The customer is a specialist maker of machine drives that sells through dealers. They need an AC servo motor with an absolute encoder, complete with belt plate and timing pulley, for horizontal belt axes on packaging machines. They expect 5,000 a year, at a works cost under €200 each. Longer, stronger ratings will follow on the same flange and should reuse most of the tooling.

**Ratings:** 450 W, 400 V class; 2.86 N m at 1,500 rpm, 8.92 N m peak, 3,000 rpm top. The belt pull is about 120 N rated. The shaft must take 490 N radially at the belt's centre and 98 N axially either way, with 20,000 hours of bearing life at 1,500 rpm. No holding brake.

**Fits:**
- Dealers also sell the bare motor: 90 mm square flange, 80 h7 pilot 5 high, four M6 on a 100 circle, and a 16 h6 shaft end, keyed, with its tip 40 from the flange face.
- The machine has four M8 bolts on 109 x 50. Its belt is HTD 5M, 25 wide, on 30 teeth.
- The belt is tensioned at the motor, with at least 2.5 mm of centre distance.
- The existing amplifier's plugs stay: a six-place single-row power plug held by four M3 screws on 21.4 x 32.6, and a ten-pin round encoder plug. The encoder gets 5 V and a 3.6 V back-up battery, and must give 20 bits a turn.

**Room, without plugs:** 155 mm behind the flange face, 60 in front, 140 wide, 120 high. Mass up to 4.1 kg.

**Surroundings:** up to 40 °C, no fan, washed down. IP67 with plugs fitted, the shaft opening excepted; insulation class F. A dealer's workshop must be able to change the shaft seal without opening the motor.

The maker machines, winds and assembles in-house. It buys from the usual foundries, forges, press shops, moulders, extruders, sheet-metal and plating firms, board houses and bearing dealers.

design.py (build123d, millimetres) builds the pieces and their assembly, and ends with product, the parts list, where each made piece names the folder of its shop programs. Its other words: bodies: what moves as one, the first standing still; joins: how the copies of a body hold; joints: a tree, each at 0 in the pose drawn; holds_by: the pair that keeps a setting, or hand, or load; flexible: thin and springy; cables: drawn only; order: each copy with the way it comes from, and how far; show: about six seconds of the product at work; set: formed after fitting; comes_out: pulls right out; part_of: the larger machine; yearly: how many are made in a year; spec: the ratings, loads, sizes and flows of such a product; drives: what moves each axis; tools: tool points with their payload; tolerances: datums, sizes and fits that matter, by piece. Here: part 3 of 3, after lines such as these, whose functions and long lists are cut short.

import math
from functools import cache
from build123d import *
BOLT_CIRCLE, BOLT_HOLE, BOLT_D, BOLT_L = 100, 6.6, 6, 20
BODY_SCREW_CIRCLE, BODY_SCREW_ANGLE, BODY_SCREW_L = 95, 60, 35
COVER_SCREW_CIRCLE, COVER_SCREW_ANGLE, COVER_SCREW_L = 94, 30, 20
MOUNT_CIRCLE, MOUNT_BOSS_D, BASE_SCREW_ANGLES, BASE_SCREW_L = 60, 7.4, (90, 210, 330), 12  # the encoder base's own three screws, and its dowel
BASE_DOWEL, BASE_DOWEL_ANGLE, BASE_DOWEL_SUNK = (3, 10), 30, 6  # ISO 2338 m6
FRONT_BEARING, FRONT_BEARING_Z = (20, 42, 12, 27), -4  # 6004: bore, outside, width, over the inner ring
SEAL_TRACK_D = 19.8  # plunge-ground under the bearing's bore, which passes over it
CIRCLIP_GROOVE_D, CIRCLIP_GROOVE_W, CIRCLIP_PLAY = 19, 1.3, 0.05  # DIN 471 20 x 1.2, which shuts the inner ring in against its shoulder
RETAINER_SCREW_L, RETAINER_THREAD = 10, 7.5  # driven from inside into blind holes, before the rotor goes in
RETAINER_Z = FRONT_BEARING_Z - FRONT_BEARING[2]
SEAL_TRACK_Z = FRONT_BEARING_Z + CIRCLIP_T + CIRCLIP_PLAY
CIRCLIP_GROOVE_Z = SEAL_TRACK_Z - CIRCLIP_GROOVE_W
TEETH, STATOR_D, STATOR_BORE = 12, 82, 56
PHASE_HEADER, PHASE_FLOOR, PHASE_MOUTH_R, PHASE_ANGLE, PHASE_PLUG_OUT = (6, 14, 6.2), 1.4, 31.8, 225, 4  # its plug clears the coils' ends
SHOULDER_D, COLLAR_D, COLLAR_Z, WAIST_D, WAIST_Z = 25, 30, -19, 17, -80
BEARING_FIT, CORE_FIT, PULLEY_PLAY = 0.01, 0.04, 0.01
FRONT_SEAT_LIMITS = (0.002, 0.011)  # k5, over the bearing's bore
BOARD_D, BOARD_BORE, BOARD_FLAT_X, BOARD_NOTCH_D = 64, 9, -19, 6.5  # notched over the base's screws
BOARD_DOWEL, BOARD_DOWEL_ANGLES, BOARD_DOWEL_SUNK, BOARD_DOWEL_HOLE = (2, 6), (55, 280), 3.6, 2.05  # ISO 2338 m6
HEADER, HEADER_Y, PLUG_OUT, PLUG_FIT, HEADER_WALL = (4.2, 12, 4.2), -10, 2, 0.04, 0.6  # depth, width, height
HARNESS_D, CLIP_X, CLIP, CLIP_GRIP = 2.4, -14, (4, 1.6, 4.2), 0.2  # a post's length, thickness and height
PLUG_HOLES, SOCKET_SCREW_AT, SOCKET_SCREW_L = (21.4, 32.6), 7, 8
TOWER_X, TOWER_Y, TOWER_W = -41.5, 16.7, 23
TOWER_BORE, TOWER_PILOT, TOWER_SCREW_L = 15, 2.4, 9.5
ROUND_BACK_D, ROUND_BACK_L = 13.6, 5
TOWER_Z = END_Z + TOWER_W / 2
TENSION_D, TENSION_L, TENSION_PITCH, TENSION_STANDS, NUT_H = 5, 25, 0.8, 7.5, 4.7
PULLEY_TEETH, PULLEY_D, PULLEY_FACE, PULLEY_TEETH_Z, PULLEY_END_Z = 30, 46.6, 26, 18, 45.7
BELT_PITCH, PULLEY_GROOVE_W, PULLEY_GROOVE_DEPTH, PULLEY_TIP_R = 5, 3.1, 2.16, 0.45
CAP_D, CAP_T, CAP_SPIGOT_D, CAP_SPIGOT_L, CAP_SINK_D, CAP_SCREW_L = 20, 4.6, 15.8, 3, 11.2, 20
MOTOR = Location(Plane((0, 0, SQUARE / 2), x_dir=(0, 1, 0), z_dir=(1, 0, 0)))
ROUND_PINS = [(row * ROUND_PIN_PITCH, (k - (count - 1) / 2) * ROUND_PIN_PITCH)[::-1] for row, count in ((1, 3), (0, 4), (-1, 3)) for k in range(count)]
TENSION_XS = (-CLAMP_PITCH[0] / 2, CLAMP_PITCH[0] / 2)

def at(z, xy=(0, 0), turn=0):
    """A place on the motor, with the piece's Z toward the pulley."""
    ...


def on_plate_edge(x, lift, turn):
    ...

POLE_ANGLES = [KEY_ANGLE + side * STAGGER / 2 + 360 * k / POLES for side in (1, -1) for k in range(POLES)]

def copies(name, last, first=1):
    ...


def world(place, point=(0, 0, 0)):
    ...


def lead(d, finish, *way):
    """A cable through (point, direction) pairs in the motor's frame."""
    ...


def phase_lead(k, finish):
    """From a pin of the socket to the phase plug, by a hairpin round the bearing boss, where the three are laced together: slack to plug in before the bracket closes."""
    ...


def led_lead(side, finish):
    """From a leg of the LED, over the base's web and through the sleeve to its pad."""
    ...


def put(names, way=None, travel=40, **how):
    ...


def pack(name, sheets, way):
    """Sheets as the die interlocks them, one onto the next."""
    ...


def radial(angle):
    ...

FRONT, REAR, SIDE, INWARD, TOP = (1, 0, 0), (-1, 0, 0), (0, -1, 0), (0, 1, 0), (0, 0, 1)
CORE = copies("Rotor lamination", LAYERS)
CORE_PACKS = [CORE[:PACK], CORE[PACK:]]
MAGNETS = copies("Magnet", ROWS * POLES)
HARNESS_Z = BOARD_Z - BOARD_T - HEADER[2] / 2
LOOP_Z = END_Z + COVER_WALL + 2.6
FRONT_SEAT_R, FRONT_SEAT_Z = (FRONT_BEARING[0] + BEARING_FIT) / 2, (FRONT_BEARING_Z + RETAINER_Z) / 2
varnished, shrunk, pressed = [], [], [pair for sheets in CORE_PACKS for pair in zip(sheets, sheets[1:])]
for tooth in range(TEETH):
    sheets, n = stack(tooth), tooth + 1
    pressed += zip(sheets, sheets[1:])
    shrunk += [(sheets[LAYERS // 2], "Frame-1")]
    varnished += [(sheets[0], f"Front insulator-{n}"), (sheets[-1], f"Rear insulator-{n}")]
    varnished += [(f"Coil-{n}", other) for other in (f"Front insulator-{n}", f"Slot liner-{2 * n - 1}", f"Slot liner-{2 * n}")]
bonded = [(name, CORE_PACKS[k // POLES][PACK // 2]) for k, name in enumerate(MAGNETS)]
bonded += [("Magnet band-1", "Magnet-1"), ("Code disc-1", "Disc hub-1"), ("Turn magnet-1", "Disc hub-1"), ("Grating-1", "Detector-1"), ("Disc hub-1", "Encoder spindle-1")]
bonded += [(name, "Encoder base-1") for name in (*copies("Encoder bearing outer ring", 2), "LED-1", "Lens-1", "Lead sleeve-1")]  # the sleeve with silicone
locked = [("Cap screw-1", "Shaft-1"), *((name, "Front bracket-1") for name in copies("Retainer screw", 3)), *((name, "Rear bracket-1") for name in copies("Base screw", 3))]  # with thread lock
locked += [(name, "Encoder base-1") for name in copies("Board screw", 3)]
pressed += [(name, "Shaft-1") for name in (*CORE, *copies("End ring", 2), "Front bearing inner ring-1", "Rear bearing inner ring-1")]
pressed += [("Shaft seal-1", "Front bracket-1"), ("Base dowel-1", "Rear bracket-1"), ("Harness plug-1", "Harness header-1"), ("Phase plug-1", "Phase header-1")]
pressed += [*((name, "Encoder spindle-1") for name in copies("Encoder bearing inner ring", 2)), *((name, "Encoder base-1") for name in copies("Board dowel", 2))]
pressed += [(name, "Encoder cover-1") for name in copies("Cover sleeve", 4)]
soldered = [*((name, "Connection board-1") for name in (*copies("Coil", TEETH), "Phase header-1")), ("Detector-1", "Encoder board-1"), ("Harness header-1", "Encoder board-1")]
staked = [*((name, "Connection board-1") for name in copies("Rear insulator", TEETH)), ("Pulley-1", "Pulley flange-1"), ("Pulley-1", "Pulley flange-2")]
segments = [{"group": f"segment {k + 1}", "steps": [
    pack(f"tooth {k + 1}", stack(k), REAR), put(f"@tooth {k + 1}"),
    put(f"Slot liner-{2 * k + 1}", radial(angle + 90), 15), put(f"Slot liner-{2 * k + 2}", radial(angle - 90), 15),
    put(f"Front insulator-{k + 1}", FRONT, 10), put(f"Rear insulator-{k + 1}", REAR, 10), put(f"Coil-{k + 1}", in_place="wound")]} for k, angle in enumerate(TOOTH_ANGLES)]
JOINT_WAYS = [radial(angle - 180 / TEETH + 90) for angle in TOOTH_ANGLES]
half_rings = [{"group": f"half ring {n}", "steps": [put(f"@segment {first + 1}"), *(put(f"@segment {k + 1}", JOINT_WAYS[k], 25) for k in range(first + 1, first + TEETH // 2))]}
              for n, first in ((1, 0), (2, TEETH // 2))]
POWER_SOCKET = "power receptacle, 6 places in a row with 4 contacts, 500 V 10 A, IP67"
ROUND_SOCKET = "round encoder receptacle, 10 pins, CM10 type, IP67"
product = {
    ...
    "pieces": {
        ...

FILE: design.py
        "Lens": {"bought": "singlet lens 6 mm, plano-convex, f 10 mm, glass", "material": "glass", "finish": "clear glass", "grams": 0.14},
        "Lead sleeve": {"bought": "silicone rubber sleeving 4 x 3.2, cut 6 long, as a cable bush", "material": "silicone", "finish": "black rubber", "grams": 0.03},
        "Phase header": {"bought": "side-entry board header, 3 pins at 4.2 mm, keyed, 600 V 7 A", "material": "PA6", "finish": "#e8dfc4 plastic", "grams": 0.6},
        "Phase plug": {"bought": "crimp housing, 3 pins at 4.2 mm, keyed, 600 V 7 A", "material": "PA6", "finish": "white plastic", "grams": 0.7},
        "Harness header": {"bought": "side-entry board header, 7 pins at 1.25 mm, keyed", "material": "PA6", "finish": "#e8dfc4 plastic", "grams": 0.3},
        "Harness plug": {"bought": "crimp housing, 7 pins at 1.25 mm, keyed", "material": "PA6", "finish": "white plastic", "grams": 0.3},
        "Power socket": {"bought": POWER_SOCKET, "material": "PBT-GF30 V0", "finish": "black plastic", "grams": 2.7},
        "Power pin": {"bought": POWER_SOCKET, "material": "brass", "finish": "gold", "grams": 0.2},
        "Earth contact": {"bought": POWER_SOCKET, "material": "brass", "finish": "brass", "grams": 0.3},
        "Encoder socket": {"bought": ROUND_SOCKET, "material": "PBT-GF30 V0", "finish": "black plastic", "grams": 6},
        "Encoder pin": {"bought": ROUND_SOCKET, "material": "brass", "finish": "gold", "grams": 0.08},
        "Body screw": {"bought": f"ISO4762 M4x{BODY_SCREW_L}", "finish": "blackened steel"},
        "Cover screw": {"bought": f"ISO4762 M3x{COVER_SCREW_L}", "finish": "blackened steel"},
        "Cover sleeve": {"bought": "split-seam compression limiter for M3, 4 x 3.2 x 4.5, steel", "material": "steel", "finish": "zinc steel", "grams": 0.16},
        "Retainer screw": {"bought": f"ISO4762 M3x{RETAINER_SCREW_L}", "finish": "blackened steel"},
        "Base screw": {"bought": f"ISO4762 M3x{BASE_SCREW_L}", "finish": "blackened steel"},
        "Base dowel": {"bought": "ISO2338 {}x{}".format(*BASE_DOWEL)},
        "Board dowel": {"bought": "ISO2338 {}x{}".format(*BOARD_DOWEL)},
        "Motor bolt": {"bought": f"ISO4762 M6x{BOLT_L}", "finish": "blackened steel"},
        "Board screw": {"bought": "ISO7045 M2.5x6", "finish": "zinc steel"},
        "Power socket screw": {"bought": f"ISO7045 M3x{SOCKET_SCREW_L}", "finish": "nickel"},
        "Socket washer": {"bought": "ISO7089 M3", "finish": "nickel"},
        "Encoder socket screw": {"bought": f"TAPPING 2.9x{TOWER_SCREW_L}", "finish": "zinc steel"},
        "Cap screw": {"bought": f"ISO10642 M5x{CAP_SCREW_L}", "finish": "blackened steel"},
        "Tension screw": {"bought": f"ISO4017 M5x{TENSION_L}", "finish": "blackened steel"},
        "Lock nut": {"bought": "ISO4032 M5", "finish": "blackened steel"},
    },
    "bodies": {
        "housing": ["Front bracket-1"],
        "rotor": ["Shaft-1", *CORE, *copies("End ring", 2), *MAGNETS, "Magnet band-1", "Front bearing inner ring-1", "Shaft circlip-1", "Rear bearing inner ring-1", "Key-1", "Pulley-1", *copies("Pulley flange", 2), "End cap-1", "Cap screw-1",
                  "Coupling disc-1", "Encoder spindle-1", *copies("Encoder bearing inner ring", 2), "Bearing spacer-1", "Disc hub-1", "Code disc-1", "Turn magnet-1"],
        "near tension screw": ["Tension screw-1"],
        "far tension screw": ["Tension screw-2"],
    },
    "joins": [[a, b, kind] for kind, pairs in (("glue", varnished + shrunk + bonded + locked), ("press", pressed), ("solder", soldered), ("stake", staked)) for a, b in pairs],
    "joints": [
        {"name": "shaft", "type": "hinge", "on": "housing", "moves": "rotor", "at": world(MOTOR), "axis": FRONT},
        *({"name": f"{side} tension", "type": "screw", "on": "housing", "moves": f"{side} tension screw", "at": world(on_plate_edge(x, 0, 0)), "axis": TOP, "pitch": TENSION_PITCH,
           "range": [round(mm / TENSION_PITCH * 360) for mm in (NUT_H - TENSION_STANDS, TENSION_L - TENSION_STANDS + NUT_H)], "comes_out": True,
           "holds_by": [f"Lock nut-{k}", f"Tension screw-{k}"]} for k, side, x in zip((1, 2), ("near", "far"), TENSION_XS)),
    ],
    # The encoder's zero is stored in its controller each time it is fitted, with the rotor held by one phase
    "drives": [{"joint": "shaft", "by": ["Coil-1", "Magnet-1"], "rated": 2.86, "peak": 8.92, "speed": 18000, "brake": False}],
    # The payload is the rated belt pull, 120 N on the pitch circle
    "tools": [{"on": "Pulley-1", "at": world(at(PULLEY_TEETH_Z + PULLEY_FACE / 2, (-PULLEY_TEETH * BELT_PITCH / math.tau, 0))), "payload_kg": 12}],
    # Power: three phases from the amplifier, 400 V class, 1.9 A rated and 5.5 A peak, by the power socket, its three AWG 22 leads and the keyed phase plug to the connection board.
    # Earth: the socket's first pin, by its brass tab, boss and screw to the bare pad of the rear bracket.
    # Encoder: 5 V at 115 mA at most, and a 3.6 V back-up battery from the amplifier, with the RS-485 pair and the screen, by the round socket and a 7-core harness to the encoder board.
    # LED: 3.3 V 20 mA from the encoder board, by two leads. There is no brake; the fuses, the overload trip and the stop circuit lie in the amplifier.
    # The cores of the harness are drawn as one cable
    "cables": [
        *(phase_lead(k, colour) for k, colour in enumerate(("red plastic", "white plastic", "blue plastic"))),
        lead(HARNESS_D, "black plastic", ((BOARD_FLAT_X + 1 - PLUG_OUT, HEADER_Y, HARNESS_Z), (-1, 0, 0)), ((-29, -2, HARNESS_Z - 1.5), (0, 1, -0.1)), ((-20, 6, LOOP_Z), (1, 0, 0)),
             ((8, 4, LOOP_Z), (1, 0, 0)), ((16, 12, LOOP_Z), (0, 1, 0)), ((8, 20, LOOP_Z), (-1, 0, 0)), ((CLIP_X + 4, TOWER_Y, LOOP_Z), (-1, 0, 0)), ((CLIP_X - 3, TOWER_Y, LOOP_Z), (-1, 0, 0)),
             ((TOWER_X + ROUND_BACK_L + 2, TOWER_Y, TOWER_Z), (-1, 0, 0))),
        led_lead(1, "black plastic"), led_lead(-1, "red plastic"),
    ],
    "order": [
        *segments, *half_rings,
        # The frame's spigots are finished after it is shrunk on and the stator varnished
        {"group": "stator", "steps": [
            put("@half ring 1"), put("@half ring 2", JOINT_WAYS[TEETH // 2], 25), put("Frame-1", REAR, 70),
            {"group": "star board", "steps": [put("Connection board-1"), put("Phase header-1", REAR, 10)]}, put("@star board", REAR, 15)]},
        pack("front pack", CORE_PACKS[0], FRONT), pack("rear pack", CORE_PACKS[1], REAR),
        {"group": "rotor", "steps": [
            put("Shaft-1"), *(put(name, REAR, 85) for name in ("End ring-1", "@front pack", "@rear pack", "End ring-2")),
            *(put(name, radial(angle), 10) for name, angle in zip(MAGNETS, POLE_ANGLES)), put("Magnet band-1", in_place="wound"),
            put(["Rear bearing outer ring-1", "Rear bearing inner ring-1"], REAR, 25)]},
        {"group": "power socket", "steps": [put(["Power socket-1", "Earth contact-1", *copies("Power pin", 3)]), put("Power gasket-1", INWARD, 15)]},
        {"group": "rear end", "steps": [
            put("Rear bracket-1"), put("Base dowel-1", REAR, 15), put("Wave washer-1", FRONT, 40),
            put("@power socket", SIDE, 20), put("Socket washer-1", SIDE, 15), put(copies("Power socket screw", 2), SIDE, 20)]},
        {"group": "encoder", "steps": [
            put("Encoder base-1"), put(copies("Board dowel", 2), REAR, 10), put("LED-1", FRONT, 25), put("Lead sleeve-1", FRONT, 15), put("Lens-1", REAR, 15),
            put(["Encoder bearing outer ring-1", "Encoder bearing inner ring-1"], REAR, 25), put("Encoder spindle-1", FRONT, 35), put("Bearing spacer-1", REAR, 20),
            put("Encoder wave washer-1", REAR, 20), put(["Encoder bearing outer ring-2", "Encoder bearing inner ring-2"], REAR, 20),
            put("Disc hub-1", REAR, 15), put("Code disc-1", REAR, 15), put("Turn magnet-1", REAR, 15),
            {"group": "read head", "steps": [put("Encoder board-1"), put("Detector-1", FRONT, 10), put("Grating-1", FRONT, 10), put("Harness header-1", REAR, 10)]},
            put("@read head", REAR, 15), put(copies("Board screw", 3), REAR, 15)]},
        {"group": "cover", "steps": [
            put("Encoder cover-1"), put(copies("Cover sleeve", 4), FRONT, 10), put("Encoder gasket-1", SIDE, 10),
            put(["Encoder socket-1", *copies("Encoder pin", len(ROUND_PINS))], SIDE, 20), put(copies("Encoder socket screw", 4), SIDE, 20)]},
        {"group": "pulley", "steps": [put("Pulley-1"), put("Pulley flange-1", REAR, 15), put("Pulley flange-2", FRONT, 10)]},
        put("Front bracket-1"), put(["Front bearing outer ring-1", "Front bearing inner ring-1"], REAR, 30), put("Bearing retainer-1", REAR, 20), put(copies("Retainer screw", 3), REAR, 30),
        # The rotor is pressed in while a sleeve through the seal's seat bears the inner ring; the circlip goes on over a thin sleeve that guards the seal's track
        put("@rotor", REAR, 80), put("Shaft circlip-1", FRONT, 50), put("Shaft seal-1", FRONT, 50),
        put("Frame O-ring-1", REAR, 85), put("@stator", REAR, 95), put(copies("Body screw", 4), FRONT, 50), put("Frame O-ring-2", REAR, 35),
        # The phase plug hangs on the socket's leads, and goes in while the rear end is held off
        put("Phase plug-1", path=[[round(7 * v, 3) for v in radial(PHASE_ANGLE + 180)], [-20, 0, 0]]), put("@rear end", REAR, 40), put(copies("Body screw", 8, 5), REAR, 45),
        put("Coupling disc-1", REAR, 15), put("Encoder O-ring-1", REAR, 15), put("@encoder", REAR, 20), put(copies("Base screw", 3), REAR, 35),
        put("Encoder O-ring-2", REAR, 30), put("Harness plug-1", SIDE, 30), put("@cover", REAR, 30), put(copies("Cover screw", 4), REAR, 45),
        put("Plate-1", FRONT, 50), put(copies("Motor bolt", 4), REAR, 30), put("Key-1", TOP, 30), put("@pulley", FRONT, 40), put("End cap-1", FRONT, 15), put("Cap screw-1", FRONT, 30),
        *(step for k in (1, 2) for step in ({"group": f"tensioner {k}", "steps": [put(f"Tension screw-{k}"), put(f"Lock nut-{k}", (0, 0, -1), 25)]}, put(f"@tensioner {k}", TOP, 25))),
    ],
    "show": [
        {"move": {"near tension": 720, "far tension": 720}, "seconds": 1},
        {"move": {"near tension": 0, "far tension": 0}, "seconds": 1},
        {"move": {"shaft": 720}, "seconds": 2},
        {"move": {"shaft": 630}, "seconds": 0.6},
        {"move": {"shaft": 0}, "seconds": 1.6},
    ],
    # The front bearing's seat is 20 k5; the circlip's groove is h11 to DIN 471, and its flank is held to the bearing's shoulder
    "tolerances": {"Shaft": {"datums": [[(FRONT_BEARING[0] + SHOULDER_D) / 4, 0, RETAINER_Z], [FRONT_SEAT_R, 0, FRONT_SEAT_Z]],
                             "features": [{"at": [FRONT_SEAT_R, 0, FRONT_SEAT_Z], "size": [round(limit - BEARING_FIT, 3) for limit in FRONT_SEAT_LIMITS]},
                                          {"at": [CIRCLIP_GROOVE_D / 2, 0, CIRCLIP_GROOVE_Z + CIRCLIP_GROOVE_W / 2], "size": "h11"},
                                          {"at": [(CIRCLIP_GROOVE_D + SEAL_TRACK_D) / 4, 0, SEAL_TRACK_Z], "place": CIRCLIP_PLAY}]}},
    "spec": {
        "grams": 3700,
        "volts": 400, "watts": 450, "ip": 67,  # with both plugs on, and leaving out the shaft's opening
        "mates": [["Front bracket-1", "PCD 100"]],
        "loads": [{"on": "Pulley-1", "newtons": 490, "way": [0, 0, -1]}, {"on": "Pulley-1", "newtons": 98, "way": REAR}, {"joint": "shaft", "newton_metres": 8.92}],
    },
}
